**Kick-off: bariatric treatment trolley**

Hospital clinics need to treat very heavy patients who cannot climb onto an ordinary couch. We will build them a three-section treatment trolley: a backrest, a seat, and a separate support for each leg. Plan for 200 a year.

**Patient and movements**
- Patients weigh up to 280 kg. They may sit down on one side edge, and the trolley must not tip.
- The bed under the pads goes down to 600 mm or lower and rises at least 400 mm, staying level.
- The backrest rises at least 65° from flat. Each leg support swings down at least 75° from level, on its own. The whole top tilts at least 10° head-down.
- Staff make these movements from a hand control. Every position holds without power, and a mains failure must not strand a patient.
- Foot supports adjust to leg length and fold away.

**Sides, brakes, moving about**
- Side guards stand at least 280 mm above the bed, take a 400 N outward push, and drop clear for sideways transfer without coming off.
- One foot action, from either side, locks all four castors. Allow for a 600 N foot.
- Staff wheel it with the patient on board, through 1,100 mm doors with the guards up.
- Without pads it weighs no more than 140 kg.

**It must fit**
- Our pads: 780, 560 and 480 mm long, on boards 750 mm wide overall.
- The hospitals' standard castor: 125 mm twin wheels, 32 mm stem, brake cam for an 11 mm hexagon turning 30° each way, rated 150 kg rolling and 300 kg standing.
- A 102 mm oxygen bottle and a 500 mm paper roll.

**Surroundings**
Indoors, wiped down daily, sometimes stored at 5 °C. Electrical parts are splash-proof to IPX4.

**Our shop**
We are welders of tube frames. We can make simple jigs, but have no large press tools or moulds.

## Design

## What the trolley has to carry

I add 40 kg to the patient for bedding, equipment and a leaning nurse, so the design load is 320 kg (3,140 N). Guards are sized for 500 N and pedals for 700 N. With about 100 kg of raised frame and pads, the lift moves 420 kg, or 4.1 kN.

A patient on the side edge sits 375 mm from the middle. The castor pivots stand at 332 mm, and a wheel trailing inward touches the floor at 291 mm. The tipping moment is 320 × (375 − 291) = 27 kg·m. The bare trolley resists with 120 × 291 = 35 kg·m.

## Lifting 400 mm from under a 600 mm bed

| Choice | Option | At the brief's limits | Result |
|---|---|---|---|
| Lift | Two single-stage columns | 400 travel + 150 overlap + 50 seat frame = 600 mm before any floor gap | Too tall; two-stage columns fit, but must run in step |
| | Scissor, 900 mm arms | Rising from 10° to 38°, its ends slide about 180 mm | Needs tracks above and below, kept clean and free of play |
| | Parallel links | Plain pivots only | **Chosen**; the top also moves toward the head |
| Lower fixed pivots | One through shaft | The lift drive sweeps through its line | Impossible |
| | A stub each side | Leaves the middle open | **Chosen** |
| Guards | Sliding down | Over 300 mm of exposed guide on each upright | Hard to keep clean |
| | Swinging out and down | One pin per upright | **Chosen** |

The links are 462 mm long and swing from 7.5° below level to 65.5° above. That lifts the bed 481 mm, from 534 to 1,015 mm, and draws it 267 mm toward the head. Two rows of equal links, 150 mm apart, keep it level. I use the low end of the height range because the pads add to it.

## One drive for the lift

The drive lies between the base tubes and pushes two horns under the lift lever. It has a 200 mm stroke. At the worst point the load rises 2.5 mm for each millimetre of stroke, so the force is 4.1 × 2.5 = 10.3 kN. I expect about 11 kN with friction and choose a 12 kN drive. Its self-locking screw holds the load without power.

At the lowest height the drive's line passes 48 mm below the lower fixed pivot; at full height it passes 49 mm above. Hence the stubs, which I also use at the moving end.

A lying patient's weight acts about 0.21 m headward of the moving pivots. At full height the link rows are only 62 mm apart, so each lower link carries 4.1 × 0.21 / 0.062 / 2 = 7 kN. This acts 36 mm outside the post: 7,000 × 36 / 785 = 320 MPa in a 20 mm stub. Tempered 42CrMo4 yields at 750 MPa. Full tilt raises the stress to an estimated 390 MPa.

## Back, legs and tilt

Each movement has its own 6 kN drive.

- **Backrest:** 525 N·m over a 126 mm lever needs 4.2 kN when flat. A 200 mm stroke gives 75.5°.
- **Legs:** 100 N·m over 67 mm needs 1.5 kN when level. A 150 mm stroke gives 87.5°. The rear pin is held at one end only, so its 12 mm shoulder is sunk 18 mm into a boss. At 6 kN it sees 6,000 × 16 / 170 = 565 MPa, and the thread takes no bending.
- **Tilt:** the end switch stops the drive at 55 of its 80 mm, which gives 12.4°. More would bring the bottle holder toward the base.

The legs hang 2.5° forward of square, to keep the footboards outside the castors' sweep. The footboards slide 44 mm in five settings.

## Guards that lock at the foot

Each guard upright turns on a 6 mm pin in a slotted block, and a sprung plunger enters it 19 mm below. A 500 N push puts 250 × 336 / 19 = 4.4 kN on each plunger. With both plungers parked, the guard swings down through 160°.

## One pedal, four castors

A hexagon bar passes through each pair of castor cams. A crank on each bar and one long link make both turn by the same angle. The head bar has a rocking pedal at each end.

## Materials and processes at 200 a year

| Pieces | Material | Process | What it asks |
|---|---|---|---|
| Frame tubes, links | S355 | saw, drill or cope, MIG weld, powder coat | stock sections, room for the torch |
| Lugs, horns, lever arms | S355 plate | laser cut | stock thickness, 12.3 mm holes for M12 |
| Sleeves, lever tubes | S355 tube | saw, weld, ream | bores masked from powder |
| Footboards, box bracket | S235 sheet | laser cut, fold | one 4 mm inside radius |
| Bottle holder | S235 sheet | laser cut, roll, weld | one straight seam |
| Sliders | S355 tube | saw, drill, zinc plate | thin coating where they slide |
| Shafts, stubs, brake bars | 42CrMo4 | cut bright bar, zinc plate | stock diameters |
| Back and leg hinge bars | C45 | the same | the same |
| Guards | stainless 304 | bend or laser cut, TIG weld, polish | straights between bends |
| Guard blocks | aluminium 6061-T6 | mill, ream, coat | rounded pocket corners |
| Pedals | aluminium A356 | investment cast | metal fed to both ends |
| Treads | EPDM | die cut | flat discs |

Each post is reamed with its pad and boss before it joins a frame. The frames are then welded with a mandrel through each pivot.

## Bought parts

These are the castors, five drives, 24 V control box, battery, hand switch, plungers, plugs, fasteners and 24 flanged nylon bushes. The bush seats are reamed to 22.97 mm for a 23 mm bush, to keep it tight in a cold store. From 20 to 5 °C the nylon shrinks about 0.02 mm more than its seat, which leaves little for tolerances and creep, so this fit must be worked out. The shafts run with 0.1 mm of play.

## Order of assembly

1. Weld, ream and coat the frames; press in bushes and plugs; pin the stubs.
2. Fit castors, cranks, brake bars, link and pedals.
3. Bolt in the lift drive, then hang the lever, middle frame and links, with shims chosen for side play.
4. Add the tilt drive and top frame, then the backrest and legs with their drives. Each leg goes on with its extension and footboard already fitted.
5. Fit the electrics and guards.
6. Run every movement, then test under load.

## Check against the brief

| Target | Verdict |
|---|---|
| 280 kg patient | **Missed**: estimated 249 MPa in the frames with 320 kg on one side edge. They yield only at 355, but IEC 60601-1 asks 2.5 against breaking, so thicker tubes, still to be chosen member by member, must bring this to 470 / 2.5 = 188. The stubs' estimated 390 MPa is barely within their 1,000 / 2.5 = 400, and must be worked out again with the heavier top. Then to be tested at 320 kg |
| No tipping from the side edge | **Missed**. On a level floor the seat holds by calculation: 27 against 35 kg·m. On the 5° slope of IEC 60601-1 the patient's weight adds at least 320 × 0.534 × sin 5° = 15 kg·m, which tips it. Even on the level, a heavy patient sitting on a raised leg support, or on the flat backrest at full height, can tip it. The base must be longer at both ends, and wider, by amounts to be worked out; at the foot, only arms outside the hanging legs can carry the castors |
| Bed 600 mm or lower, 400 mm lift, level | Met: 534 mm, 481 mm, parallel links; with a leg hanging, about 599 mm and 416 mm if the sag is as expected |
| Backrest 65°, legs 75°, tilt 10° | Met: 75.5°, 87.5°, 12.4° |
| Hand control; holds without power | Met: hand switch, self-locking screws |
| Mains failure | To be tested; a full lift is 2 kJ of work, the battery nominally holds 104 kJ |
| Foot supports | **Missed** for leg length: they fold, but the 44 mm of adjustment is less than patients' legs differ; shorter leg tubes, sliders and stop rods must add travel upward, its length to be worked out |
| Guards 280 mm high, dropping clear | Met: 316 mm; the blocks stay 10 mm above the bed |
| 400 N on a guard | To be tested |
| One brake action, either side | Met as drawn; on the longer base one bar across the foot end would strike the hanging legs, so each foot castor needs its own, worked by the same pedals |
| 600 N foot | To be tested; at 700 N the head brake bar is estimated at 441 MPa, against 475 for many loads |
| Wheeled with patient | **Missed**: at 320 kg a castor bears an estimated 156 kg with the patient lying and 209 kg sitting, against 150 rolling; the longer base must spread up to 320 + 140 = 460 kg, at best 115 on each before the pads |
| 1,100 mm door | Met: 960 mm |
| 140 kg | To be weighed again: 119.5 kg as drawn; the thicker tubes, longer base and dampers may add 20.5 kg at most |
| Pads, castor, bottle, paper roll | **Missed** for the leg pads: the footboards fold where they must lie. Can the pads have openings there? Bottle and roll met: the holder's bore is 114 mm, the hoop 554 mm inside. Castor met in size: a 32.4 mm socket bore for its 32 mm stem, and 11 mm hexagon bars that turn 30° each way |
| IPX4 | To be tested |
| Daily wiping, 5 °C store | To be tested: coats and plastics with the hospitals' disinfectants, drives, battery and the bushes' fit in the cold |

Trade-offs:
- With 320 kg on the seat's side edge, the far foot castor can lose its load, and the near one then bears 320 × 780/956 + 60 = 321 kg, over its 300 kg standing rating. With 280 kg it bears 288 kg, but 280 × 821/956 + 65 = 305 kg when all wheels trail headward. The longer base must end this.
- An open, extended footboard clears the floor by 70 mm at the lowest height, about 55 mm loaded. That is little room for feet, for which ISO 13854 asks 120 mm. The drives report their positions, so the control box lets no leg hang while the bed is below 534 + 65 = 599 mm. If the measured sag is more, a higher limit would pass the brief's 600 mm, so the boards' lowest setting must come up instead.
- A folded, extended board can press up to 6 mm into a swivelled tyre under load. Its friction pivot gives way, but the new base must carry the castors clear of the boards.
- The footboards are rests. More than about 150 kg standing on them tips the empty trolley. The longer base must end this too.
- The guards have no damper and must be lowered by hand. Each needs one, or it can fall on a hand. Its torque and mounting have to be worked out.
- The lift drive works close to its rating. If all 20.5 kg went into the top, it would add 20.5 × 9.81 × 2.5 = 0.5 kN to the expected 11, so the force must be measured.

Of these changes, the model that follows has only the control box's limit on hanging legs; I have yet to put in the others. They hold up its release, and so does the answer on the leg pads.

design.py (build123d, millimetres) builds the pieces and their assembly, and ends with product, the parts list, where each made piece names the folder of its shop programs. Its other words: bodies: what moves as one, the first standing still; joins: how the copies of a body hold; joints: a tree, each at 0 in the pose drawn; stops: copies that meet at the end of a range; loops: pins that close a linkage; rolls: how it runs on the floor; cables: drawn only; order: each copy with the way it comes from, and how far; show: about six seconds of the product at work; along: threaded on before the wire is fixed; carries: the load of its use; yearly: how many are made in a year; spec: the ratings, loads, sizes and flows of such a product. Part 1 of 3:

FILE: design.py
"""Bariatric three-section treatment trolley, without its upholstery. The foot end is +x, the near side -y."""
from collections import namedtuple
from contextlib import contextmanager
from math import acos, asin, atan2, cos, degrees, dist, radians, sin, sqrt

from build123d import *


# ---- Stock
Tube = namedtuple("Tube", "w h wall")
BASE_CROSS, BASE_LONG, POST = Tube(30, 60, 3), Tube(40, 60, 2.5), Tube(40, 80, 3)
LINK, SQUARE, SEAT_CROSS = Tube(40, 30, 3), Tube(40, 40, 2.5), Tube(50, 50, 2.5)
RAIL, FLAT, SPACER = Tube(25, 50, 2), Tube(50, 25, 2.5), Tube(20, 40, 2)
LIGHT, SLIDER, ANGLE, LEVER_CROSS = Tube(25.4, 25.4, 2.5), Tube(19, 19, 2), Tube(40, 40, 5), Tube(50, 50, 3)
CORNER = 1.5  # inside corner radius of every tube
THIN, SHEET, STRIP, BAR, PLATE, PACKER = 1.9, 3.04, 4.76, 6.35, 7.94, 15.88
M6_HOLE, M8_HOLE, PIN_HOLE = 6.6, 9, 12.3
PLAY, BEND = 0.5, 4  # side play of the pivots; inside radius on the press brake
CROSS_PIN_D, CROSS_PIN_L, CROSS_PIN_WALL, CROSS_PIN_CHAMFER, CROSS_PIN_SLOT = 5, 28, 1, 1, 0.6  # ISO 8752 spring pin
SIDES = (-1, 1)

# ---- Main pivots: 20 mm bright bar in nylon bushes
# Each post is reamed with its pad and boss before it joins a frame, and the frames are welded with a mandrel through each pivot
SHAFT_D, SHAFT_L, SHAFT_FIT, SHAFT_HOLE = 20, 615, 20.1, 20.3
SLEEVE_D, SLEEVE_WALL, SLEEVE_L = 32, 5, 62
BUSH_D, BUSH_L, BUSH_FLANGE, BUSH_T, BUSH_SEAT = 23, 20, 30, 1.5, 22
BUSH_HOLE = BUSH_D - 0.03  # reamed under size, so that the nylon stays tight in the cold
SHAFT_WASHER_T, SHIM_T = 3, 2  # chosen on assembly, up to 2 thinner or thicker, to take up the scatter of welded spans
PIVOT_BOSS_D, STUB_PIN_AT = 32, 10  # the lower links turn on stubs, each pinned in a boss through its post
COPE_BACK = 8  # a coped tube ends this far short of the sleeve's axis

# ---- Base
CASTOR_X, CASTOR_Y, BASE_Z, LONG_Y = 478, 332, 193, 155
STEM_D = 32  # the stem of a central-locking castor
SOCKET_D, SOCKET_WALL, SOCKET_L, SOCKET_Z = 38, 2.8, 76, 154
SOCKET_COPE_BACK, SOCKET_SCREW_Z, HEX_HOLE = 13, 10, 14
WHEEL_D, WHEEL_GAP, TYRE_W, TRAIL = 125, 40, 20, 41
PIVOT_X, PIVOT_Z, PIVOT_PITCH = -108, 335, 150  # the upper fixed pivot, in the uprights
UPRIGHT_ABOVE, POST_BELOW, PACKER_L = 21, 175, 90
LONG_L = 2 * CASTOR_X - BASE_CROSS.w
POST_IN = LONG_Y + BASE_LONG.w / 2 + PACKER  # inner face of the uprights, and of the middle frame's posts
POST_Y, POST_OUT = POST_IN + POST.w / 2, POST_IN + POST.w
SLEEVE_Y = POST_OUT + SHAFT_WASHER_T + PLAY + BUSH_T + SLEEVE_L / 2
CAP_Y = SLEEVE_Y + SLEEVE_L / 2 + BUSH_T + PLAY

# ---- Brake: 11 mm hexagon bars, as the castor cams take them
HEX_AF, CRANK_AF, HEAD_BAR_L, FOOT_BAR_L = 11, 11.05, 750, 715
BRAKE_SWING, BRAKE_POSE = 30, 15  # from free to brake one way and to steer the other; the castors' cams end the travel
CRANK_R, CRANK_W, CRANK_HUB, CRANK_HOOK, CRANK_Y = 60, 12, 22, 62, -145
CRANK_SLOT = (9.5, 40)  # in the cross tube's outer wall, where the long tube backs it; both flanges stay whole
PEDAL_R, PEDAL_PAD, PEDAL_T, PEDAL_HUB, PEDAL_HUB_L, PEDAL_ARM_Y = 79, 40, 16, 28, 38, 24
TREAD_D, TREAD_T, PEDAL_SCREW_Y, PEDAL_BOSS = 34, 3, 12, 18
PEDAL_Y = CASTOR_Y + SOCKET_D / 2 + PLAY
BRAKE_LINK_Y = CRANK_Y - (PLATE + BAR) / 2 - PLAY
FORM_B_T = 1.6

# ---- Lift lever and links: from 7.5 degrees below level to 65.5 above, which lifts the top 480 and draws it toward the head
LEVER_L, LEVER_POSE, LINK_Y = 462, 7.5, 270
LEVER_ARM_Y, LEVER_CROSS_AT, LEVER_END_R, WELD_LAND = 150, (110, -8), 24, 8
CLIP_X, CLIP_Z = (60, 230, 400), -6
LEVER_TUBE_L = 2 * (POST_IN - PLATE - SHIM_T - PLAY - BUSH_T)
STUB_L = SHAFT_L / 2 - POST_IN

# ---- Middle frame, about the upper moving pivot
TILT_X, TILT_Z, MID_RAIL_X, KNEE_L, KNEE_H, KNEE_IN = -322, 116, (-412, 52), 227, 247, 6
POST_ABOVE = TILT_Z - SQUARE.h / 2

# ---- Top frame, about the leg hinge
TILT_POSE, HANGER_X, HANGER_Z = 1, -554, -134
SEAT_TOP, SEAT_RAIL_Y, SEAT_CROSS_L, ANGLE_X = 9, 270, 580, -48
SIDE_RAIL_Y, SIDE_RAIL_X, SPACER_X = 366, (-580, -20), (-62, -537)
REST_L, STUB_TUBE_L, STRIP_W, STRIP_TOP = 206, 151, 80, -1
SEAT_SCREW_X, CRUSH_D, SIDE_CRUSH_D, TAB_Y = (-100, -502), 10, 13, 91
HINGE_D, HINGE_END, LEG_BAR_L, BACK_BAR_L = 9.5, 5.5, 609, 680
KNUCKLE_D, LEG_KNUCKLE_D, KNUCKLE_BORE = 18, 16, 10
RAIL_Z = SEAT_TOP - RAIL.h / 2
BACK_X, BACK_Z = HANGER_X - SEAT_CROSS.w / 2, SEAT_TOP + KNUCKLE_D / 2
SEAT_L = ANGLE_X - HANGER_X
SPACER_L = SIDE_RAIL_Y - SEAT_RAIL_Y - RAIL.w

# ---- Backrest, about its hinge
BACK_Y, BACK_L, BACK_TAIL = 315, 575, 10
BACK_CROSS_X, SPINE_Y, BACK_SCREW_X = -315, 83, (-50, -517)
BACK_KNUCKLE_L, SEAT_KNUCKLE_L = 32, 62
BEARER_W, BEARER_L, BEARER_X, BEARER_Y = 22, 90, -324, -100
BACK_TOP = -KNUCKLE_D / 2
BACK_IN = BACK_Y - LIGHT.w / 2
HEAD_X = LIGHT.w - BACK_L  # inner face of the head tube
SPINE_L = BACK_CROSS_X - FLAT.w / 2 - HEAD_X
HOOP_X, HOOP_W, HOOP_Y, HOOP_SLOPE, HOOP_DROP, HOOP_END = -760, 31, 280, 55, 184, 22
HOOP_SCREW_X, HOOP_SCREW_Y, HOOP_WAIST, HOOP_WAIST_Y = 21, 167, 14, 155
ROLL_D, ROLL_L, ROLL_THREAD = 10, 592, 20
STAY_W = 20
HOLDER_D, HOLDER_L, HOLDER_Y = 118, 265, -188  # for a 102 mm oxygen bottle
HOLDER_Z, HOLDER_POSE = -138, 8
HOLDER_X, HOLDER_HOLE, HOLDER_PITCH, HOLDER_SEAM = -325, 32, 98, 0.5
SADDLE_X, SADDLE_L, SADDLE_W = 10, 40, 44
CLAMP_X, CLAMP_L = -49, 30  # a thumbscrew on the inner side clamps the bottle

# ---- Leg sections, about the leg hinge
LEG_Y, LEG_X, LEG_TUBE_Y, LEG_L, LEG_MITRE, LEG_MITRE_AT = 163.5, -6.7, 76.5, 303, 50, -14
LEG_CROSS_Z, LEG_SCREW_Z, THUMB_Z, THUMB_BOSS_D, THUMB_BOSS_L, THUMB_L = -82, -47, -285, 14, 10, 20
LEG_POSE = 2.5  # the legs hang this far forward of square, which keeps the boards outside the castors' sweep
SLIDER_TOP, SLIDER_END, STOP_ROD_D, STOP_ROD_L, STOP_ROD_HOLE = -68, 11, 10, 206, 12
EXTENSION = 44  # of the 135 that the rod would allow: fully out and at the lowest height, a board clears the castors, and the floor by 70
DOG_D, DOG_L, INDEX_D, INDEX_HOLES = 5.5, 4, 6, 5  # the thumbscrew clamps the slider, its dog point in one of these holes
WITNESS_D = 3  # the dog point faces a hole when the leg tube's mouth halves one of these
OVERRUN = 1  # the slider's stops lie beyond its end holes
LEG_W, LEG_CROSS_L = 2 * LEG_TUBE_Y + LIGHT.w, 2 * LEG_TUBE_Y - LIGHT.w
LEG_GAP, END_KNUCKLE_L = 1, 45
MID_KNUCKLE_L = 2 * (LEG_Y - LEG_W / 2 - LEG_GAP)
END_KNUCKLE_Y = LEG_Y + LEG_W / 2 + LEG_GAP + END_KNUCKLE_L / 2
SLIDER_CROSS_Z = -LEG_L - OVERRUN - SLIDER.h / 2
BOARD_Z, BOARD_BACK, BOARD_W, BOARD_L, BOARD_HEEL = -363, 15.5, 196, 245, 20
BOARD_FLANGE, BOARD_LIP = 32, 17
SETTINGS = [k * EXTENSION / (INDEX_HOLES - 1) for k in range(INDEX_HOLES)]
STOP_ROD_Z = SLIDER_CROSS_Z + (STOP_ROD_L - SLIDER.h) / 2
STOP_PIN_Z = RAIL.h - LEG_L + EXTENSION + OVERRUN + CROSS_PIN_D / 2  # a cross pin in the stop rod lands on the end tube
TAIL_X, TAIL_Z = -32, -(SLIDER.h + STOP_ROD_D) / 2
NYLON_T = 2.5
CHEEK_Y = LEG_TUBE_Y + SLIDER.w / 2 + NYLON_T + STRIP / 2

# ---- Arms, about their pivots. With its plungers drawn an arm is lowered outward; raised, it meets a lip and they spring home
ARM_X, ARM_PITCH, ARM_Y, ARM_Z, ARM_D, ARM_H, ARM_FOOT = -389, 340, 420, -14, 19, 333, 28
ARM_CRANK, ARM_STRAIGHT, ARM_ANGLE, ARM_CHAMFER = 41, 29, 40, 2.5
ARM_BEND = 30
ARM_SWING = 160  # the near arm then hangs just clear of the battery
RAMP_ANGLE, RAMP_DEEP, RAMP_Z, RAMP_R = 45, 0.5, -13, 7  # a flat on the foot pushes the plunger back as the arm comes up
ARM_STRIP_L, ARM_STRIP_W, ARM_STRIP_Z, ARM_SCREW_X = 390, 38, 224, 127
BLOCK_W, BLOCK_OUT, BLOCK_LOW, SLOT_W = 50, 12, 40, 20
BLOCK_TOP = 33
SLOT_LOW, SLOT_HIGH, SLOT_BACK, SLOT_R = -31, 29, 29.5, 7  # the pocket that the foot swings through
PIN_D, PIN_L, PIN_FIT = 6, 60, 6.1  # ISO 2338 dowel pin, unhardened so that the retainers bite
PLUNGER_Z = 1.5 * PIN_D - ARM_FOOT
PLUNGER_THREAD, PLUNGER_TRAVEL, LOCK_WASHER_T = 20, 6, 2
PLUNGER_SPACER_L = PLUNGER_THREAD - (BLOCK_W - SLOT_W) / 2 + 0.3  # drawn back, the pin lies 0.3 inside the cheek
BLOCK_BACK = ARM_Y - SIDE_RAIL_Y - RAIL.w / 2
UPPER_LIP_Y = ARM_D / 2 + 0.1
LOWER_LIP_Y = -(ARM_D / 2 + SLOT_LOW * sin(radians(ARM_SWING))) / cos(radians(ARM_SWING))
SLOT_STEPS = ((LOWER_LIP_Y, -BLOCK_LOW - 10, BLOCK_TOP + 10), (UPPER_LIP_Y, SLOT_LOW, BLOCK_TOP + 10), (SLOT_BACK, SLOT_LOW, SLOT_HIGH))  # floor, lower end, upper end
ARM_SLANT = (ARM_CRANK - 2 * ARM_BEND * (1 - cos(radians(ARM_ANGLE)))) / sin(radians(ARM_ANGLE))
ARM_UPPER = ARM_H - ARM_STRAIGHT - 2 * ARM_BEND * sin(radians(ARM_ANGLE)) - ARM_SLANT * cos(radians(ARM_ANGLE))

# ---- Plugs, caps and push-on retainers: how tight they sit a side, and the retainers' strip
PLUG_HEAD, PLUG_DEEP, TIGHT, BITE, SPRING_T = 4, 10, 0.04, 0.15, 0.4

# ---- Electrics
BOX_X, BOX_Y, BOX_Z, BOX_H, BOX_DEEP, BATTERY_L, CONTROL_L = -302, -335, -112, 110, 63, 220, 135
BOX_SCREW_X, BRACKET_X, BRACKET_DROP, BRACKET_W = (-110, -30, 40, 180), (-130, 200), 100, 45
BUTTON_X, CASE_SEAM_Y, HANDLE_H, HANDLE_PROUD, SEAM = -36, -28, 72, 6, 0.8
HANDSET_X, OUTLET_X, OUTLET_PITCH, OUTLET_Z, CABLE_D = -390, -18, -17, -42, 6
LOOP_R = 30  # the battery's lead is a half loop behind the two cases

# ---- Catalogue sizes of the rubber-lined P-clip
CLIP_D, CLIP_W, CLIP_T, CLIP_LINER, CLIP_BEND, CLIP_HOLE = CABLE_D, 12, 0.8, 1.5, 1.5, 5.3
CLIP_HX, CLIP_END, CLIP_RUN, CLIP_ARC, CLIP_WIDE = 11.5, 17.5, 4, 275, 14.4

# ---- Actuator pins as (x, z), each in the frame that carries it
EYE_W, EYE_R, EYE_HOLE, BOSS_R = 30, 14, 12.1, 19
LIFT_REAR, LIFT_FRONT, LIFT_STROKE = (-427, 125), (50, -192), 200
TILT_REAR, TILT_FRONT, TILT_STROKE = (-290, -36), (-64, -60), 55  # 12.5 degrees, which the bottle holder has room for at every height
BACK_REAR, BACK_FRONT, BACK_STROKE = (-690, -102), (-532, -96), 200
LEG_REAR, LEG_FRONT, LEG_STROKE, LEG_DRIVE_Y = (-425, -21), (-76, -80), 150, 155
LEG_BOSS_D, SHOULDER_D, SHOULDER_L, SHOULDER_SUNK = 22, 12, 50, 18  # the screw's shoulder is sunk in the boss, so its thread takes no bending
FORK_Y = EYE_W / 2 + PLAY + PLATE / 2
STUB_OFFSET = EYE_W / 2 + 1 + SQUARE.w / 2
SPACER_D, SPACER_BORE, EYE_SPACER_L = 16, 13, (FLAT.w - EYE_W) / 2 - PLAY

# ---- Where the frames stand
ACROSS, UPRIGHT, SIDEWAYS = Rot(0, 0, 90), Rot(0, -90, 0), Rot(90, 0, 0)
LEVER = Pos(PIVOT_X, 0, PIVOT_Z) * Rot(0, LEVER_POSE, 0)
LOWER = Pos(0, 0, -PIVOT_PITCH) * LEVER
MIDDLE = Pos((LEVER * Pos(LEVER_L, 0, 0)).position)
TILT = MIDDLE * Pos(TILT_X, 0, TILT_Z)
TOP = TILT * Rot(0, -TILT_POSE, 0) * Pos(-HANGER_X, 0, -HANGER_Z)
BACK = TOP * Pos(BACK_X, 0, BACK_Z)
HOLDER = BACK * Pos(HOLDER_X, HOLDER_Y, HOLDER_Z) * Rot(0, HOLDER_POSE, 0)
CLAMP = HOLDER * Pos(CLAMP_X, HOLDER_D / 2, 0) * Rot(-90, 0, 0)
HANGING = Rot(0, -LEG_POSE, 0)
LEGS = [TOP * HANGING * Pos(0, s * LEG_Y, 0) for s in SIDES]
BOARDS = [leg * Pos(LEG_X, 0, BOARD_Z) for leg in LEGS]
ARMS = [TOP * Pos(ARM_X, s * ARM_Y, ARM_Z) * Rot(0, 0, 90 + 90 * s) for s in SIDES]
BLOCKS = [arm * Pos(s * ARM_PITCH / 2, 0, 0) for arm in ARMS for s in SIDES]
SOCKETS = [Pos(e * CASTOR_X, s * CASTOR_Y, SOCKET_Z) for e in SIDES for s in SIDES]
CASTORS = [place * Rot(0, 0, 180 * (place.position.X > 0)) for place in SOCKETS]
AXLES = [place * Pos(TRAIL, 0, WHEEL_D / 2 - SOCKET_Z) for place in CASTORS]
BRAKES = [Pos(e * CASTOR_X, 0, BASE_Z) * Rot(0, -BRAKE_POSE, 0) for e in SIDES]
PEDALS = [BRAKES[0] * Pos(0, s * PEDAL_Y, 0) * Rot(0, 0, 90 - 90 * s) for s in SIDES]
BOX = TOP * Pos(BOX_X, BOX_Y, BOX_Z)
FLOOR = Location()


def spot(frame, xz, y=0):
    return (frame * Pos(xz[0], y, xz[1])).position


def outward(side):
    """Turns a part's z axis to face that side."""
    return Rot(-90 * side, 0, 0)


def aimed(rear, front):
    """An actuator's frame: x from its rear pin to its front pin, y along the pins."""
    return Plane(rear, x_dir=front - rear, z_dir=(front - rear).cross(Vector(0, 1, 0))).location


# ---- Each actuator: rear pin, front pin, closed length, stroke
Drive = namedtuple("Drive", "rear front closed stroke")
LIFT_CLOSED = dist(spot(FLOOR, LIFT_REAR), spot(LEVER, LIFT_FRONT))
TILT_CLOSED = dist((TILT_X + TILT_REAR[0] - HANGER_X, TILT_Z + TILT_REAR[1] - HANGER_Z), TILT_FRONT)
BACK_CLOSED = dist(BACK_REAR, (BACK_X + BACK_FRONT[0], BACK_Z + BACK_FRONT[1]))
LEG_CLOSED = dist(spot(FLOOR, LEG_REAR), spot(HANGING, LEG_FRONT))
DRIVES = {
    "lift": Drive(spot(FLOOR, LIFT_REAR), spot(LEVER, LIFT_FRONT), LIFT_CLOSED, LIFT_STROKE),
    "tilt": Drive(spot(TOP, TILT_REAR), spot(MIDDLE, TILT_FRONT), TILT_CLOSED, TILT_STROKE),
    "back": Drive(spot(TOP, BACK_REAR, SPINE_Y), spot(BACK, BACK_FRONT, SPINE_Y), BACK_CLOSED, BACK_STROKE),
    **{f"leg {k}": Drive(spot(TOP, LEG_REAR, s * LEG_DRIVE_Y), spot(TOP * HANGING, LEG_FRONT, s * LEG_DRIVE_Y), LEG_CLOSED, LEG_STROKE) for k, s in enumerate(SIDES, 1)},
}
HOUSING = {name: aimed(d.rear, d.front) for name, d in DRIVES.items()}
DRAWN_OUT = {name: round(dist(d.rear, d.front) - d.closed, 3) for name, d in DRIVES.items()}
ROD = {name: HOUSING[name] * Pos(DRAWN_OUT[name], 0, 0) for name in DRIVES}


# ======== Features that many pieces share
def box_tube(section, start, end):
    """A sawn tube along x."""
    with BuildPart() as tube:
        with BuildSketch(Plane.YZ.offset(start)):
            RectangleRounded(section.w, section.h, section.wall + CORNER)
            RectangleRounded(section.w - 2 * section.wall, section.h - 2 * section.wall, CORNER, mode=Mode.SUBTRACT)
        extrude(amount=end - start)
    return tube.part


def centred_tube(section, length):
    return box_tube(section, -length / 2, length / 2)


def round_bar(d, length, bore=0, ends=0):
    """A bar or tube along y, with chamfers of `ends`."""
    with BuildPart() as bar:
        with BuildSketch(Plane.XZ):
            Circle(d / 2)
            if bore:
                Circle(bore / 2, mode=Mode.SUBTRACT)
        extrude(amount=length / 2, both=True)
        if ends:
            chamfer(bar.edges().filter_by(GeomType.CIRCLE), ends)
    return bar.part


def hexagon(flats, high):
    with BuildPart() as part:
        with BuildSketch():
            RegularPolygon(flats / 2, 6, major_radius=False)
        extrude(amount=high)
    return part.part


def holes(d, along, *places):
    """Through holes in the piece that is being built."""
    with Locations(*[Plane(place, z_dir=along.direction) for place in places]):
        Hole(d / 2)


def plate(outline, thickness):
    with BuildPart() as blank:
        extrude(outline, amount=thickness / 2, both=True)
    return blank.part


def tangent(point, centre, radius, side):
    """Where a line from the point touches the circle."""
    a = atan2(point[1] - centre[1], point[0] - centre[0]) + side * acos(radius / dist(point, centre))
    return centre[0] + radius * cos(a), centre[1] + radius * sin(a)


def lug_outline(corners, pin, radius=BOSS_R, hole=PIN_HOLE):
    """Anticlockwise through the corners, then round a boss at the pin."""
    with BuildSketch() as outline:
        Polygon(*corners, tangent(corners[-1], pin, radius, 1), tangent(corners[0], pin, radius, -1), align=None)
        with Locations(pin):
            Circle(radius)
            Circle(hole / 2, mode=Mode.SUBTRACT)
    return outline.sketch


def from_pin(pin, *corners):
    return [(x - pin[0], z - pin[1]) for x, z in corners]


# ======== Base
def make_base_cross_tube():
    with BuildPart() as tube:
        add(centred_tube(BASE_CROSS, 2 * (CASTOR_Y - SOCKET_COPE_BACK)))
        holes(SOCKET_D, Axis.Z, *[(s * CASTOR_Y, 0, 0) for s in SIDES])
        with BuildSketch(Plane.XZ):
            with Locations((CRANK_Y, 0)):
                SlotOverall(CRANK_SLOT[1], CRANK_SLOT[0], rotation=90)
        extrude(amount=-BASE_CROSS.w, mode=Mode.SUBTRACT)
    return tube.part


def make_base_long_tube():
    return centred_tube(BASE_LONG, LONG_L)

def make_socket():
    with BuildPart() as socket:
        with BuildSketch():
            Circle(SOCKET_D / 2)
            Circle(SOCKET_D / 2 - SOCKET_WALL, mode=Mode.SUBTRACT)
        extrude(amount=SOCKET_L)
        holes(HEX_HOLE, Axis.Y, (0, 0, BASE_Z - SOCKET_Z))
        holes(M6_HOLE, Axis.X, (0, 0, SOCKET_SCREW_Z))
    return socket.part


def make_packer():
    with BuildSketch() as outline:
        Rectangle(PACKER_L, BASE_LONG.h - WELD_LAND)
    return plate(outline.sketch, PACKER)


def pivot_post(above):
    with BuildPart() as post:
        add(box_tube(POST, -POST_BELOW, above))
        holes(SHAFT_HOLE, Axis.Y, (0, 0, 0))
        holes(PIVOT_BOSS_D, Axis.Y, (-PIVOT_PITCH, 0, 0))
    return post.part


def make_upright():
    return pivot_post(UPRIGHT_ABOVE)


def make_shaft_pad():
    with BuildSketch() as outline:
        RectangleRounded(64, 42, 3)
        Circle(SHAFT_HOLE / 2, mode=Mode.SUBTRACT)
    return plate(outline.sketch, PLATE)


def cross_drilled(bar, y):
    """A bar along y with a hole for a spring pin."""
    with BuildPart() as part:
        add(bar)
        holes(CROSS_PIN_D, Axis.Z, (0, y, 0))
    return part.part


def make_pivot_boss():  # welded into both walls of its post, and dressed flush
    return cross_drilled(round_bar(PIVOT_BOSS_D, POST.w, SHAFT_FIT), STUB_PIN_AT - POST.w / 2)

def make_stub_shaft():
    return cross_drilled(round_bar(SHAFT_D, STUB_L, ends=1), STUB_PIN_AT - STUB_L / 2)


def make_shaft():
    return round_bar(SHAFT_D, SHAFT_L, ends=1)


def make_lift_lug():
    face, low, high = -LONG_L / 2, BASE_Z - BASE_CROSS.h / 2, BASE_Z + BASE_CROSS.h / 2
    corners = from_pin(LIFT_REAR, (face + 3, high), (face, high), (face, low), (face - 25, low), (face - 25, low - 5))
    return plate(lug_outline(corners, (0, 0)), PLATE)


# ======== Brake
def make_head_brake_bar():
    return hexagon(HEX_AF, HEAD_BAR_L)


def make_foot_brake_bar():
    return hexagon(HEX_AF, FOOT_BAR_L)


def crank_blank():
    """Its neck leaves the cross tube sideways, and hooks under it to the link's pin."""
    with BuildSketch() as outline:
        with BuildLine() as hook:
            FilletPolyline((0, 0), (-CRANK_HOOK, 0), (0, -CRANK_R), radius=CRANK_W)
        SlotArc(hook.wire(), CRANK_W)
        with Locations((0, 0), (0, -CRANK_R)):
            Circle(CRANK_HUB / 2)
    return plate(outline.sketch, PLATE)


def make_brake_crank():
    with BuildPart() as crank:
        add(crank_blank())
        with BuildSketch():
            RegularPolygon(CRANK_AF / 2, 6, major_radius=False)
        extrude(amount=PLATE, both=True, mode=Mode.SUBTRACT)
        holes(8, Axis.Z, (0, -CRANK_R, 0))  # M8
    return crank.part


def make_brake_link():
    with BuildSketch() as outline:
        SlotCenterToCenter(2 * CASTOR_X, CRANK_HUB)
        with Locations(*[(s * CASTOR_X, 0) for s in SIDES]):
            Circle(8.3 / 2, mode=Mode.SUBTRACT)
    return plate(outline.sketch, BAR)


def pedal_casting():
    """Without its socket and its screw hole."""
    pads = [(s * PEDAL_R, PEDAL_ARM_Y) for s in SIDES]
    with BuildPart() as pedal:
        with BuildSketch(Plane.XZ):
            Circle(PEDAL_HUB / 2)
        extrude(amount=-PEDAL_HUB_L)
        fillet(pedal.edges().filter_by(GeomType.CIRCLE).sort_by(Axis.Y)[-1], 6)
        with BuildSketch() as rocker:
            with Locations((0, PEDAL_ARM_Y - 3)):
                Rectangle(2 * PEDAL_R, 18)
            with Locations(*pads):
                Circle(PEDAL_PAD / 2)
            fillet(rocker.vertices().sort_by_distance((0, PEDAL_ARM_Y))[:4], 2)
        extrude(amount=PEDAL_T / 2, both=True)
        fillet(pedal.edges(Select.NEW), 1)
        with BuildSketch(Plane.XY.offset(PEDAL_T / 2)):
            with Locations(*pads):
                Circle(TREAD_D / 2 + PLAY)
        extrude(amount=1 - TREAD_T, mode=Mode.SUBTRACT)
        fillet(pedal.edges(Select.LAST).group_by(Axis.Z)[0], PLAY)
        with BuildSketch(Plane.XY.offset(-PEDAL_HUB / 2)):  # the set screw's boss
            with Locations((0, PEDAL_SCREW_Y)):
                Circle(PEDAL_BOSS / 2)
        extrude(amount=PEDAL_HUB / 2)
    return pedal.part


def pedal_socket():
    return outward(1) * hexagon(HEX_AF + 0.4, HEAD_BAR_L / 2 + PLAY - PEDAL_Y)


def make_pedal():
    with BuildPart() as pedal:
        add(pedal_casting())
        add(pedal_socket(), mode=Mode.SUBTRACT)
        with Locations((0, PEDAL_SCREW_Y, -PEDAL_HUB / 2)):  # M6
            Cylinder(3, PEDAL_HUB, mode=Mode.SUBTRACT)
    return pedal.part


def make_tread():
    with BuildSketch() as outline:
        Circle(TREAD_D / 2)
    return plate(outline.sketch, TREAD_T)


# ======== Lift lever and links
def make_link_bar():
    with BuildPart() as bar:
        add(centred_tube(LINK, LEVER_L - 2 * COPE_BACK))
        holes(SLEEVE_D, Axis.Y, *[(s * LEVER_L / 2, 0, 0) for s in SIDES])
    return bar.part


def make_sleeve():
    return round_bar(SLEEVE_D, SLEEVE_L, BUSH_HOLE)


def make_lever_tube():
    with BuildPart() as tube:
        add(round_bar(SLEEVE_D, LEVER_TUBE_L, SLEEVE_D - 2 * SLEEVE_WALL))
        with Locations(*[Pos(0, s * LEVER_TUBE_L / 2, 0) * outward(s) for s in SIDES]):
            Hole(BUSH_HOLE / 2, BUSH_SEAT)
    return tube.part


def make_lever_arm():
    x, z = LEVER_CROSS_AT
    half = LEVER_CROSS.h / 2 + WELD_LAND
    with BuildSketch() as outline:
        for end, s in ((0, -1), (LEVER_L, 1)):
            corners = [(x + s * half, z + s * half), (x, z + s * half), (x, z - s * half), (x + s * half, z - s * half)]
            add(lug_outline(corners, (end, 0), LEVER_END_R, SLEEVE_D + 0.3))
        with Locations(*[(clip, CLIP_Z) for clip in CLIP_X]):  # M5
            Circle(2.5, mode=Mode.SUBTRACT)
    return plate(outline.sketch, BAR)


def make_lever_cross_tube():
    return centred_tube(LEVER_CROSS, 2 * LEVER_ARM_Y - BAR)


def make_horn():
    half, corner = LEVER_CROSS.w / 2 + 15, 12
    corners = [(half, -half), (half, half - corner), (half - corner, half), (corner - half, half), (-half, half - corner), (-half, -half)]
    with BuildSketch() as outline:
        add(lug_outline(corners, *from_pin(LEVER_CROSS_AT, LIFT_FRONT)))
        with Locations((PLAY / 2, PLAY / 2)):  # slid over the tube, and pushed home into one corner for welding
            RectangleRounded(LEVER_CROSS.w + PLAY, LEVER_CROSS.h + PLAY, LEVER_CROSS.wall + CORNER, mode=Mode.SUBTRACT)
    return plate(outline.sketch, PLATE)


# ======== Middle frame
def make_post():
    return pivot_post(POST_ABOVE)


def make_middle_rail():
    with BuildPart() as rail:
        add(box_tube(SQUARE, *[x - TILT_X for x in MID_RAIL_X]))
        holes(SHAFT_HOLE, Axis.Y, (0, 0, 0))
    return rail.part


def make_knee_plate():
    with BuildSketch() as outline:
        Polygon((0, 0), (-KNEE_L, 0), (-KNEE_L, -5), (-5, -KNEE_H), (0, -KNEE_H), align=None)
    return plate(outline.sketch, SHEET)


def make_tilt_tube():
    return round_bar(SLEEVE_D - 4, 2 * POST_IN, SLEEVE_D - 2 * SLEEVE_WALL)


def make_middle_cross_tube():
    return centred_tube(BASE_LONG, 2 * POST_IN)


def make_tilt_lug():
    face, low = -BASE_LONG.w / 2, TILT_Z + SQUARE.h / 2 - BASE_LONG.h
    corners = from_pin(TILT_FRONT, (face - 5, 0), (face - 3, 35), (face + 12, 48), (face + 35, low - 5), (face + 35, low), (face, low), (face, low + 30), (face - 6, low + 30), (face - 8, low - 4), (face - 35, low - 21))
    return plate(lug_outline(corners, (0, 0)), PLATE)


# ======== Top frame
def make_seat_cross_tube():
    return centred_tube(SEAT_CROSS, SEAT_CROSS_L)


def make_seat_rail():
    with BuildPart() as rail:
        add(box_tube(RAIL, 0, SEAT_L))
        holes(CRUSH_D, Axis.Z, *[(x - HANGER_X, 0, 0) for x in SEAT_SCREW_X])
    return rail.part


def make_crush_tube():  # bears a pad screw's pull across the seat rail
    return round_bar(CRUSH_D, RAIL.h, M6_HOLE)


def make_seat_angle():
    with BuildPart() as angle:
        with BuildSketch(Plane.YZ):
            Rectangle(ANGLE.w, ANGLE.wall, align=Align.MIN)
            Rectangle(ANGLE.wall, ANGLE.h, align=Align.MIN)
        extrude(amount=END_KNUCKLE_Y + END_KNUCKLE_L / 2, both=True)
    return angle.part


def make_centre_strip():
    with BuildSketch() as outline:
        Rectangle(SEAT_L, STRIP_W)
    return plate(outline.sketch, PLATE)


def make_rib():
    top = STRIP_TOP - PLATE
    corners = from_pin(TILT_REAR, (ANGLE_X, top - 18), (ANGLE_X, top), (HANGER_X, top), (HANGER_X, top - 18))
    return plate(lug_outline(corners, (0, 0)), PLATE)


def make_rest_tube():
    return box_tube(SQUARE, -REST_L, 0)


def make_stub_tube():
    with BuildPart() as tube:
        add(box_tube(SQUARE, 0, STUB_TUBE_L))
        holes(LEG_BOSS_D, Axis.Y, (LEG_REAR[0] - HANGER_X, 0, 0))
    return tube.part


def make_stub_boss():  # tapped M10
    with BuildPart() as boss:
        add(round_bar(LEG_BOSS_D, SQUARE.w, 10))
        with Locations(Pos(0, -SQUARE.w / 2, 0) * outward(-1)):
            Hole(SHOULDER_D / 2, SHOULDER_SUNK)
    return boss.part


def make_hanger():
    with BuildPart() as hanger:
        add(box_tube(LINK, COPE_BACK, SEAT_TOP - SEAT_CROSS.h - HANGER_Z))
        holes(SLEEVE_D, Axis.Y, (0, 0, 0))
    return hanger.part


def make_gusset():
    step, rise = SEAT_CROSS.w - LINK.h / 2, SEAT_CROSS.h - SQUARE.h
    with BuildSketch() as outline:
        Polygon((0, 0), (-step, 0), (-step, rise), (-85, rise), (-85, rise - 5), (-5, -68), (0, -68), align=None)
    return plate(outline.sketch, STRIP)


def make_back_drive_lug():
    low = SEAT_TOP - SEAT_CROSS.h
    corners = from_pin(BACK_REAR, (HANGER_X - 30, low - 45), (HANGER_X - 6, low - 6), (HANGER_X - 6, low), (HANGER_X - SEAT_CROSS.w, low))
    return plate(lug_outline(corners, (0, 0)), PLATE)


def make_cable_tab():
    with BuildSketch() as outline:
        Rectangle(20, 33, align=(Align.CENTER, Align.MAX))
        fillet(outline.vertices().group_by(Axis.Y)[0], 4)
        with Locations((0, -23)):
            Circle(4, mode=Mode.SUBTRACT)
    return plate(outline.sketch, STRIP)


def make_rail_spacer():
    return centred_tube(SPACER, SPACER_L)


def make_side_rail():
    with BuildPart() as rail:
        add(box_tube(RAIL, *[x - ARM_X for x in SIDE_RAIL_X]))
        holes(SIDE_CRUSH_D, Axis.Y, *[(s * ARM_PITCH / 2, 0, 0) for s in SIDES])
    return rail.part


def make_side_crush_tube():  # bears an arm block's screw across the side rail
    return round_bar(SIDE_CRUSH_D, RAIL.w, M8_HOLE)


def make_box_bracket():
    top = RAIL_Z - RAIL.h / 2 - BOX_Z
    with BuildPart() as bracket:
        with BuildSketch(Plane.YZ.offset(BRACKET_X[0])) as section:
            with Locations((SHEET, top)):
                Rectangle(BRACKET_W, SHEET, align=Align.MAX)
                Rectangle(SHEET, BRACKET_DROP, align=Align.MAX)
            fillet(section.vertices().sort_by_distance((0, top - SHEET))[0], BEND)
            fillet(section.vertices().sort_by_distance((SHEET, top))[0], BEND + SHEET)
        extrude(amount=BRACKET_X[1] - BRACKET_X[0])
        holes(M6_HOLE, Axis.Y, *[(x, 0, 0) for x in BOX_SCREW_X])
    return bracket.part


def make_middle_knuckle():
    return round_bar(KNUCKLE_D, MID_KNUCKLE_L, KNUCKLE_BORE)


def make_end_knuckle():
    return round_bar(KNUCKLE_D, END_KNUCKLE_L, KNUCKLE_BORE)


def make_seat_knuckle():
    return round_bar(KNUCKLE_D, SEAT_KNUCKLE_L, KNUCKLE_BORE)


def make_leg_hinge_bar():
    return round_bar(HINGE_D, LEG_BAR_L, ends=0.5)


def make_back_hinge_bar():
    return round_bar(HINGE_D, BACK_BAR_L, ends=0.5)


# ======== Backrest
def make_back_side_tube():
    with BuildPart() as tube:
        add(box_tube(LIGHT, -BACK_L, BACK_TAIL))
        holes(M6_HOLE, Axis.Z, *[(x, 0, 0) for x in BACK_SCREW_X])
    return tube.part


def make_back_head_tube():
    return centred_tube(LIGHT, 2 * BACK_IN)


def make_back_cross_tube():
    return centred_tube(FLAT, 2 * BACK_IN)


def make_board_bearer():  # the backrest's board lies on it between the side tubes
    with BuildSketch() as outline:
        Rectangle(BEARER_W, BEARER_L)
    return plate(outline.sketch, THIN)


def make_spine():
    return box_tube(FLAT, 0, SPINE_L)


def make_back_knuckle():
    return round_bar(KNUCKLE_D, BACK_KNUCKLE_L, KNUCKLE_BORE)


def make_back_lug():
    corners = from_pin(BACK_FRONT, (HEAD_X + 46, BACK_TOP - 3), (HEAD_X, BACK_TOP - 3), (HEAD_X, BACK_TOP - LIGHT.h))
    return plate(lug_outline(corners, (0, 0), 17), PLATE)


def make_eye_spacer():
    return round_bar(SPACER_D, EYE_SPACER_L, SPACER_BORE)


def make_stay():
    length = -BACK_L - HOOP_X - HOOP_SCREW_X
    with BuildSketch() as outline:
        Circle(STAY_W / 2)
        Rectangle(length, STAY_W, align=(Align.MIN, Align.CENTER))
        Circle(M6_HOLE / 2, mode=Mode.SUBTRACT)
    return plate(outline.sketch, PLATE)


def hoop_leg():
    """Seen from the side, a leg tapers to a round end."""
    return lug_outline([(HOOP_W, -HOOP_SLOPE - BEND), (HOOP_W, 0), (0, 0)], (HOOP_END / 2, -HOOP_DROP), HOOP_END / 2, ROLL_D + PLAY)


def hoop_cutouts():
    """Seen from above: the waist and the two screw holes."""
    with BuildSketch() as cutouts:
        with BuildLine():
            arc = ThreePointArc((HOOP_W, -HOOP_WAIST_Y), (HOOP_WAIST, 0), (HOOP_W, HOOP_WAIST_Y))
            Line(arc @ 1, arc @ 0)
        make_face()
        with Locations(*[(HOOP_SCREW_X, s * HOOP_SCREW_Y) for s in SIDES]):
            Circle(M6_HOLE / 2)
    return cutouts.sketch


def make_hoop():
    with BuildPart() as hoop:
        with BuildSketch(Plane.YZ):
            for inset, mode in ((0, Mode.ADD), (SHEET, Mode.SUBTRACT)):
                with BuildSketch(mode=mode) as arch:
                    with Locations((0, -inset)):
                        Rectangle(2 * (HOOP_Y - inset), HOOP_DROP + HOOP_END, align=(Align.CENTER, Align.MAX))
                    chamfer(arch.vertices().group_by(Axis.Y)[-1], HOOP_SLOPE - inset * (2 - sqrt(2)))
                    fillet(arch.vertices().sort_by(Axis.Y)[2:], BEND + SHEET - inset)
        extrude(amount=HOOP_W)
        extrude(Plane.XZ * hoop_leg(), amount=HOOP_Y, both=True, mode=Mode.INTERSECT)
        extrude(hoop_cutouts(), amount=SHEET, both=True, mode=Mode.SUBTRACT)
    return hoop.part


def make_roll_bar():  # M10 at both ends
    return round_bar(ROLL_D, ROLL_L)


def make_bottle_holder():
    with BuildPart() as holder:
        with BuildSketch(Plane.YZ):
            Circle(HOLDER_D / 2)
            Circle(HOLDER_D / 2 - THIN, mode=Mode.SUBTRACT)
            Rectangle(HOLDER_D, HOLDER_SEAM, align=(Align.MIN, Align.MAX), mode=Mode.SUBTRACT)
        extrude(amount=HOLDER_L / 2, both=True)
        with Locations(*[Pos(k * HOLDER_PITCH, 0, 0) * Rot(45 * s, 0, 0) for k in (-1, 0, 1) for s in SIDES]):
            Hole(HOLDER_HOLE / 2)
        with Locations(Pos(CLAMP_X, 0, -HOLDER_D / 2) * Rot(180, 0, 0)):
            Hole(M8_HOLE / 2, HOLDER_D / 4)
    return holder.part


def make_bottle_strap():
    with BuildSketch() as outline:
        Rectangle(HOLDER_D, 12)
    return plate(outline.sketch, SHEET)


def make_bottle_saddle():
    with BuildSketch() as outline:
        RectangleRounded(SADDLE_L, SADDLE_W, 8)
    return plate(outline.sketch, STRIP)


def make_bottle_hanger():
    """In the backrest's frame, from the middle of the cross tube's underside down to the saddle."""
    top = (BACK_CROSS_X, BACK_TOP - FLAT.h)
    crown = Pos(HOLDER_X, 0, HOLDER_Z) * Rot(0, HOLDER_POSE, 0)
    feet = [spot(crown, (SADDLE_X + s * (SADDLE_L / 2 - 4), HOLDER_D / 2 + STRIP)) for s in SIDES]
    with BuildSketch() as outline:
        Polygon(*from_pin(top, *[(p.X, p.Z) for p in feet]), (20, 0), (-20, 0), align=None)
    return plate(outline.sketch, PLATE)


# ======== Leg sections
def make_leg_inner_tube():
    with BuildPart() as tube:
        add(box_tube(LIGHT, -LEG_L, LIGHT.h))
        split(bisect_by=Plane((LEG_MITRE_AT, 0, 0), z_dir=(cos(radians(LEG_MITRE)), 0, sin(radians(LEG_MITRE)))), keep=Keep.BOTTOM)
        holes(LEG_KNUCKLE_D, Axis.Y, (0, 0, LEG_X))
        holes(M6_HOLE, Axis.Z, (LEG_SCREW_Z, 0, 0))
    return tube.part


def make_leg_outer_tube():
    with BuildPart() as tube:
        add(make_leg_inner_tube())
        with Locations((THUMB_Z, 0, LIGHT.h / 2)):  # the thumbscrew is on the back face, not the corner
            Hole(M8_HOLE / 2, LIGHT.h / 2)
    return tube.part


def make_leg_knuckle():
    return round_bar(LEG_KNUCKLE_D, LEG_W, KNUCKLE_BORE)


def make_leg_cross_tube():
    return centred_tube(RAIL, LEG_CROSS_L)


def make_leg_end_tube():
    with BuildPart() as tube:
        add(make_leg_cross_tube())
        holes(STOP_ROD_HOLE, Axis.Z, (0, 0, 0))
    return tube.part


def make_leg_lug():
    face = LEG_X - RAIL.w / 2
    return plate(lug_outline(from_pin(LEG_FRONT, (face, LEG_CROSS_Z - 21), (face, LEG_CROSS_Z + 21)), (0, 0)), PLATE)


def make_thumb_boss():  # tapped M8
    return round_bar(THUMB_BOSS_D, THUMB_BOSS_L, 8)

def make_slider():
    with BuildPart() as slider:
        add(box_tube(SLIDER, -SLIDER_END, SLIDER_TOP - BOARD_Z))
        holes(PIN_HOLE, Axis.Y, (0, 0, 0))
        with Locations(*[(THUMB_Z - BOARD_Z + x, 0, SLIDER.h / 2) for x in SETTINGS]):
            Hole(INDEX_D / 2, SLIDER.h / 2)
        holes(WITNESS_D, Axis.Y, *[(-LEG_L - BOARD_Z + x, 0, 0) for x in SETTINGS])
    return slider.part


def make_slider_cross_tube():
    with BuildPart() as tube:
        add(centred_tube(SLIDER, 2 * LEG_TUBE_Y - SLIDER.w))
        holes(STOP_ROD_D, Axis.Z, (0, 0, 0))
    return tube.part


def make_stop_rod():
    return cross_drilled(round_bar(STOP_ROD_D, STOP_ROD_L, ends=0.5), STOP_PIN_Z - STOP_ROD_Z)


def board_flange():
    """A side flange tapers from the heel to the toe."""
    toe = BOARD_L - BEND - SHEET
    with BuildSketch() as flange:
        Polygon((0, 0), (toe, 0), (toe, BOARD_LIP), (0, BOARD_FLANGE), align=None)
        fillet(flange.vertices().sort_by(Axis.Y)[-1], 18)
    return flange.sketch

def make_footboard():
    """A tray that lies on z = 0, its heel at x = 0."""
    bend = BEND + SHEET
    with BuildPart() as board:
        with BuildSketch(Plane.YZ):
            for inset, mode in ((0, Mode.ADD), (SHEET, Mode.SUBTRACT)):
                with Locations((0, inset)):
                    RectangleRounded(BOARD_W - 2 * inset, 2 * BOARD_FLANGE, bend - inset, align=(Align.CENTER, Align.MIN), mode=mode)
        extrude(amount=BOARD_L - bend)
        extrude(Plane.XZ * board_flange(), amount=BOARD_W, both=True, mode=Mode.INTERSECT)
        with BuildSketch(Plane.XZ) as lip:
            with Locations((BOARD_L, 0)):
                Rectangle(2 * bend, SHEET, align=(Align.MAX, Align.MIN))
                Rectangle(SHEET, BOARD_LIP, align=(Align.MAX, Align.MIN))
            fillet(lip.vertices().sort_by_distance((BOARD_L - SHEET, SHEET))[0], BEND)
            fillet(lip.vertices().sort_by_distance((BOARD_L, 0))[0], bend)
        extrude(amount=BOARD_W / 2 - bend, both=True)
    return board.part


def make_cheek():
    corners = [(-14, -9), (0, -16), (BOARD_BACK - 6, -BOARD_HEEL - 6), (BOARD_BACK + 10, -BOARD_HEEL - 6), (BOARD_BACK + 10, -BOARD_HEEL - PLAY),
               (BOARD_BACK, -BOARD_HEEL - PLAY), (BOARD_BACK, 30), (0, 27), (-16, 16)]
    with BuildSketch() as outline:
        add(lug_outline(corners, (TAIL_X, TAIL_Z), 11, STOP_ROD_D + 0.2))
        Circle(PIN_HOLE / 2, mode=Mode.SUBTRACT)
    return plate(outline.sketch, STRIP)


def make_board_stop():
    return round_bar(STOP_ROD_D, 2 * CHEEK_Y + STRIP, ends=0.5)


# ======== Arms
def make_arm_upright():
    with BuildPart() as upright:
        with BuildLine(Plane.YZ):
            foot = Line((0, -ARM_FOOT), (0, ARM_STRAIGHT))
            out = JernArc(foot @ 1, foot % 1, ARM_BEND, ARM_ANGLE)
            slant = PolarLine(out @ 1, ARM_SLANT, 90 + ARM_ANGLE)
            up = JernArc(slant @ 1, slant % 1, ARM_BEND, -ARM_ANGLE)
            PolarLine(up @ 1, ARM_UPPER, 90)
        with BuildSketch(Plane.XY.offset(-ARM_FOOT)):
            Circle(ARM_D / 2)
        sweep()
        chamfer(upright.faces().sort_by(Axis.Z)[0].edges() + upright.faces().sort_by(Axis.Z)[-1].edges(), ARM_CHAMFER)
        holes(PIN_FIT, Axis.X, (0, 0, 0), (0, 0, PLUNGER_Z))
        with BuildSketch(Plane.XZ.rotated((0, 0, RAMP_ANGLE))):
            with Locations((RAMP_DEEP - ARM_D / 2, RAMP_Z + RAMP_R)):
                RectangleRounded(ARM_D, ARM_FOOT, RAMP_R, align=Align.MAX)
        extrude(amount=ARM_D, both=True, mode=Mode.SUBTRACT)
    return upright.part


def make_arm_strip():
    with BuildSketch() as outline:
        RectangleRounded(ARM_STRIP_L, ARM_STRIP_W, 3)
        with Locations(*[(s * ARM_SCREW_X, 0) for s in SIDES]):
            Circle(M6_HOLE / 2, mode=Mode.SUBTRACT)
    return plate(outline.sketch, BAR)


def make_arm_block():
    crown = BLOCK_TOP - BLOCK_W / 2
    with BuildPart() as block:
        with BuildSketch(Plane.XZ.offset(BLOCK_OUT)):
            with Locations((0, crown)):
                Circle(BLOCK_W / 2)
                Rectangle(BLOCK_W, crown + BLOCK_LOW, align=(Align.CENTER, Align.MAX))
        extrude(amount=-BLOCK_OUT - BLOCK_BACK)
        for floor, low, high in SLOT_STEPS:
            with BuildSketch(Plane.XZ.offset(-floor)):
                with Locations((0, (low + high) / 2)):
                    RectangleRounded(SLOT_W, high - low, SLOT_R)
            extrude(amount=floor + BLOCK_OUT, mode=Mode.SUBTRACT)
        holes(PIN_FIT, Axis.X, (0, 0, 0), (0, 0, PLUNGER_Z))
        holes(8, Axis.Y, (0, 0, RAIL_Z - ARM_Z))  # M8
        with Locations(Plane((-BLOCK_W / 2, 0, PLUNGER_Z), z_dir=(-1, 0, 0))):  # M12 x 1.5 for the plunger
            Hole(6, BLOCK_W / 2)
    return block.part


def make_plunger_spacer():
    return round_bar(SPACER_D, PLUNGER_SPACER_L, SPACER_BORE)


# ======== Bought parts. Fasteners and caps seat on z = 0 and stand out along +z
def turned(*points):
    with BuildPart() as part:
        with BuildSketch(Plane.XZ):
            Polygon(*points, align=None)
        revolve(axis=Axis.Z)
    return part.part


def washer(bore, d, t):
    return turned((bore / 2, 0), (d / 2, 0), (d / 2, t), (bore / 2, t))


def dome(d, high, rim):
    with BuildPart() as part:
        with BuildSketch(Plane.XZ):
            with BuildLine():
                Polyline((0, high), (0, 0), (d / 2, 0), (d / 2, rim))
                TangentArc((0, high), (d / 2, rim), tangent=(1, 0))
            make_face()
        revolve(axis=Axis.Z)
    return part.part


def screw(head, d, length, key=0):
    with BuildPart() as part:
        add(head)
        add(turned((0, 0), (0, -length), (d / 2 - 0.6, -length), (d / 2, 0.6 - length), (d / 2, 0)))
        if key:
            with Locations((0, 0, head.bounding_box().max.Z - key / 2)):
                add(hexagon(key, key), mode=Mode.SUBTRACT)
    return part.part


def button_screw(d, length):  # ISO 7380
    return screw(dome(1.75 * d, 0.55 * d, 0.1 * d), d, length, {5: 3, 6: 4, 8: 5, 12: 8}[d])


def nut(d, flats, high, collar=0):
    with BuildPart() as part:
        add(hexagon(flats, high))
        if collar:
            Cylinder(0.45 * flats, high + collar, align=(Align.CENTER, Align.CENTER, Align.MIN))
        Hole(d / 2)
    return part.part


def retainer(d, high, bore):
    """A toothed spring washer with that bore, under a domed cap."""
    with BuildPart() as cap:
        add(dome(d, high, 0.35 * high))
        add(Pos(0, 0, SPRING_T) * dome(d - 2 * SPRING_T, high - 2 * SPRING_T, 0.35 * high - 1.5 * SPRING_T), mode=Mode.SUBTRACT)
        add(bore, mode=Mode.SUBTRACT)
    return cap.part


def round_retainer(d, high, shaft_d):
    return retainer(d, high, Cylinder(shaft_d / 2 - BITE, 2 * SPRING_T))


def make_shoulder_screw():
    with BuildPart() as head:
        Cylinder(SHOULDER_D / 2 - 0.01, SHOULDER_L, align=(Align.CENTER, Align.CENTER, Align.MIN))  # ground to h8
        add(Pos(0, 0, SHOULDER_L) * hexagon(18, 7.5))
    return screw(head.part, 10, 16)


def make_bolt_cap():
    with BuildPart() as cap:
        add(dome(26, 30, 22))
        add(hexagon(18 - 2 * TIGHT, 26), mode=Mode.SUBTRACT)
    return cap.part


def plug(section):
    """Closes a tube that ends at x = 0."""
    with BuildPart() as part:
        with BuildSketch(Plane.YZ):
            RectangleRounded(section.w, section.h, section.wall + CORNER)
        extrude(amount=PLUG_HEAD)
        fillet(part.faces().sort_by(Axis.X)[-1].edges(), 1.5)
        with BuildSketch(Plane.YZ):
            RectangleRounded(section.w - 2 * (section.wall - TIGHT), section.h - 2 * (section.wall - TIGHT), CORNER + TIGHT)
            Rectangle(section.w - 2 * section.wall - 4, section.h - 2 * section.wall - 4, mode=Mode.SUBTRACT)
        extrude(amount=-PLUG_DEEP)
    return part.part


def make_socket_plug():
    r, skirt = SOCKET_D / 2, SOCKET_D / 2 - SOCKET_WALL + TIGHT
    return turned((0, 0), (skirt - 2, 0), (skirt - 2, -PLUG_DEEP), (skirt, -PLUG_DEEP), (skirt, 0), (r, 0), (r, PLUG_HEAD - 1), (r - 2, PLUG_HEAD), (0, PLUG_HEAD))


def make_bush():
    bore = SHAFT_FIT / 2
    return turned((bore, -BUSH_L), (BUSH_D / 2, -BUSH_L), (BUSH_D / 2, 0), (BUSH_FLANGE / 2, 0), (BUSH_FLANGE / 2, BUSH_T), (bore, BUSH_T))


def make_castor_stem():
    r = STEM_D / 2
    with BuildPart() as stem:
        add(turned((0, -50), (10, -50), (10, -14), (27, -14), (27, 0), (r, 0), (r, 60), (0, 60)))
        fillet(stem.edges().filter_by(GeomType.CIRCLE).sort_by(SortBy.RADIUS)[-2:].sort_by(Axis.Z)[-1], 7)
        holes(18.2, Axis.Y, (0, 0, BASE_Z - SOCKET_Z))
        holes(6, Axis.X, (0, 0, SOCKET_SCREW_Z))  # M6
    return stem.part


def make_castor_cam():
    with BuildPart() as cam:
        with BuildSketch(Plane.XZ):
            Circle(9)
            RegularPolygon(HEX_AF / 2 + 0.05, 6, major_radius=False, mode=Mode.SUBTRACT)
        extrude(amount=12.5, both=True)
    return cam.part


def make_castor_fork():
    axle = (TRAIL, 0, WHEEL_D / 2 - SOCKET_Z)
    with BuildPart() as fork:
        with Locations((0, 0, -14.3)):
            Cylinder(27, 78, align=(Align.CENTER, Align.CENTER, Align.MAX))
        fillet(fork.edges().sort_by(Axis.Z)[0], 10)
        with Locations(*[Pos(axle) * Pos(0, s * WHEEL_GAP, 0) * SIDEWAYS for s in SIDES]):
            Cylinder(WHEEL_D / 2 + 1, WHEEL_GAP + 1, mode=Mode.SUBTRACT)
        with Locations(Pos(axle) * SIDEWAYS):
            Cylinder(WHEEL_D / 2 - 12, WHEEL_GAP - 1)
        holes(12.2, Axis.Y, axle)
        Cylinder(10.1, 101, mode=Mode.SUBTRACT)
    return fork.part


def make_castor_wheels():
    r, inner, outer = WHEEL_D / 2 - 10, WHEEL_GAP / 2, WHEEL_GAP / 2 + TYRE_W
    half = [(6, inner), (r, inner), (r, outer), (r - 20, outer + 1.5), (0, outer + 2)]
    return turned(*half, *[(x, -z) for x, z in reversed(half)])


def make_castor_tyre():
    with BuildPart() as tyre:
        add(washer(WHEEL_D - 20, WHEEL_D, TYRE_W))
        fillet(tyre.edges().filter_by(GeomType.CIRCLE).sort_by(SortBy.RADIUS)[-2:], 9.5)
    return tyre.part


GEAR_AT, NECK = 34, 20  # from an actuator's rear pin to its gearbox, and from its tube's mouth to the front pin
SMALL_GEAR, LIFT_GEAR = (96, 72, 56), (130, 92, 66)  # gearbox: length, reach to the motor's side, height
GLAND_X, GLAND_L, RECESS_L = 60, 6, 55


def eye(x):
    with BuildPart() as part:
        with Locations((x, 0, 0)):
            add(round_bar(2 * EYE_R, EYE_W))
    return part.part
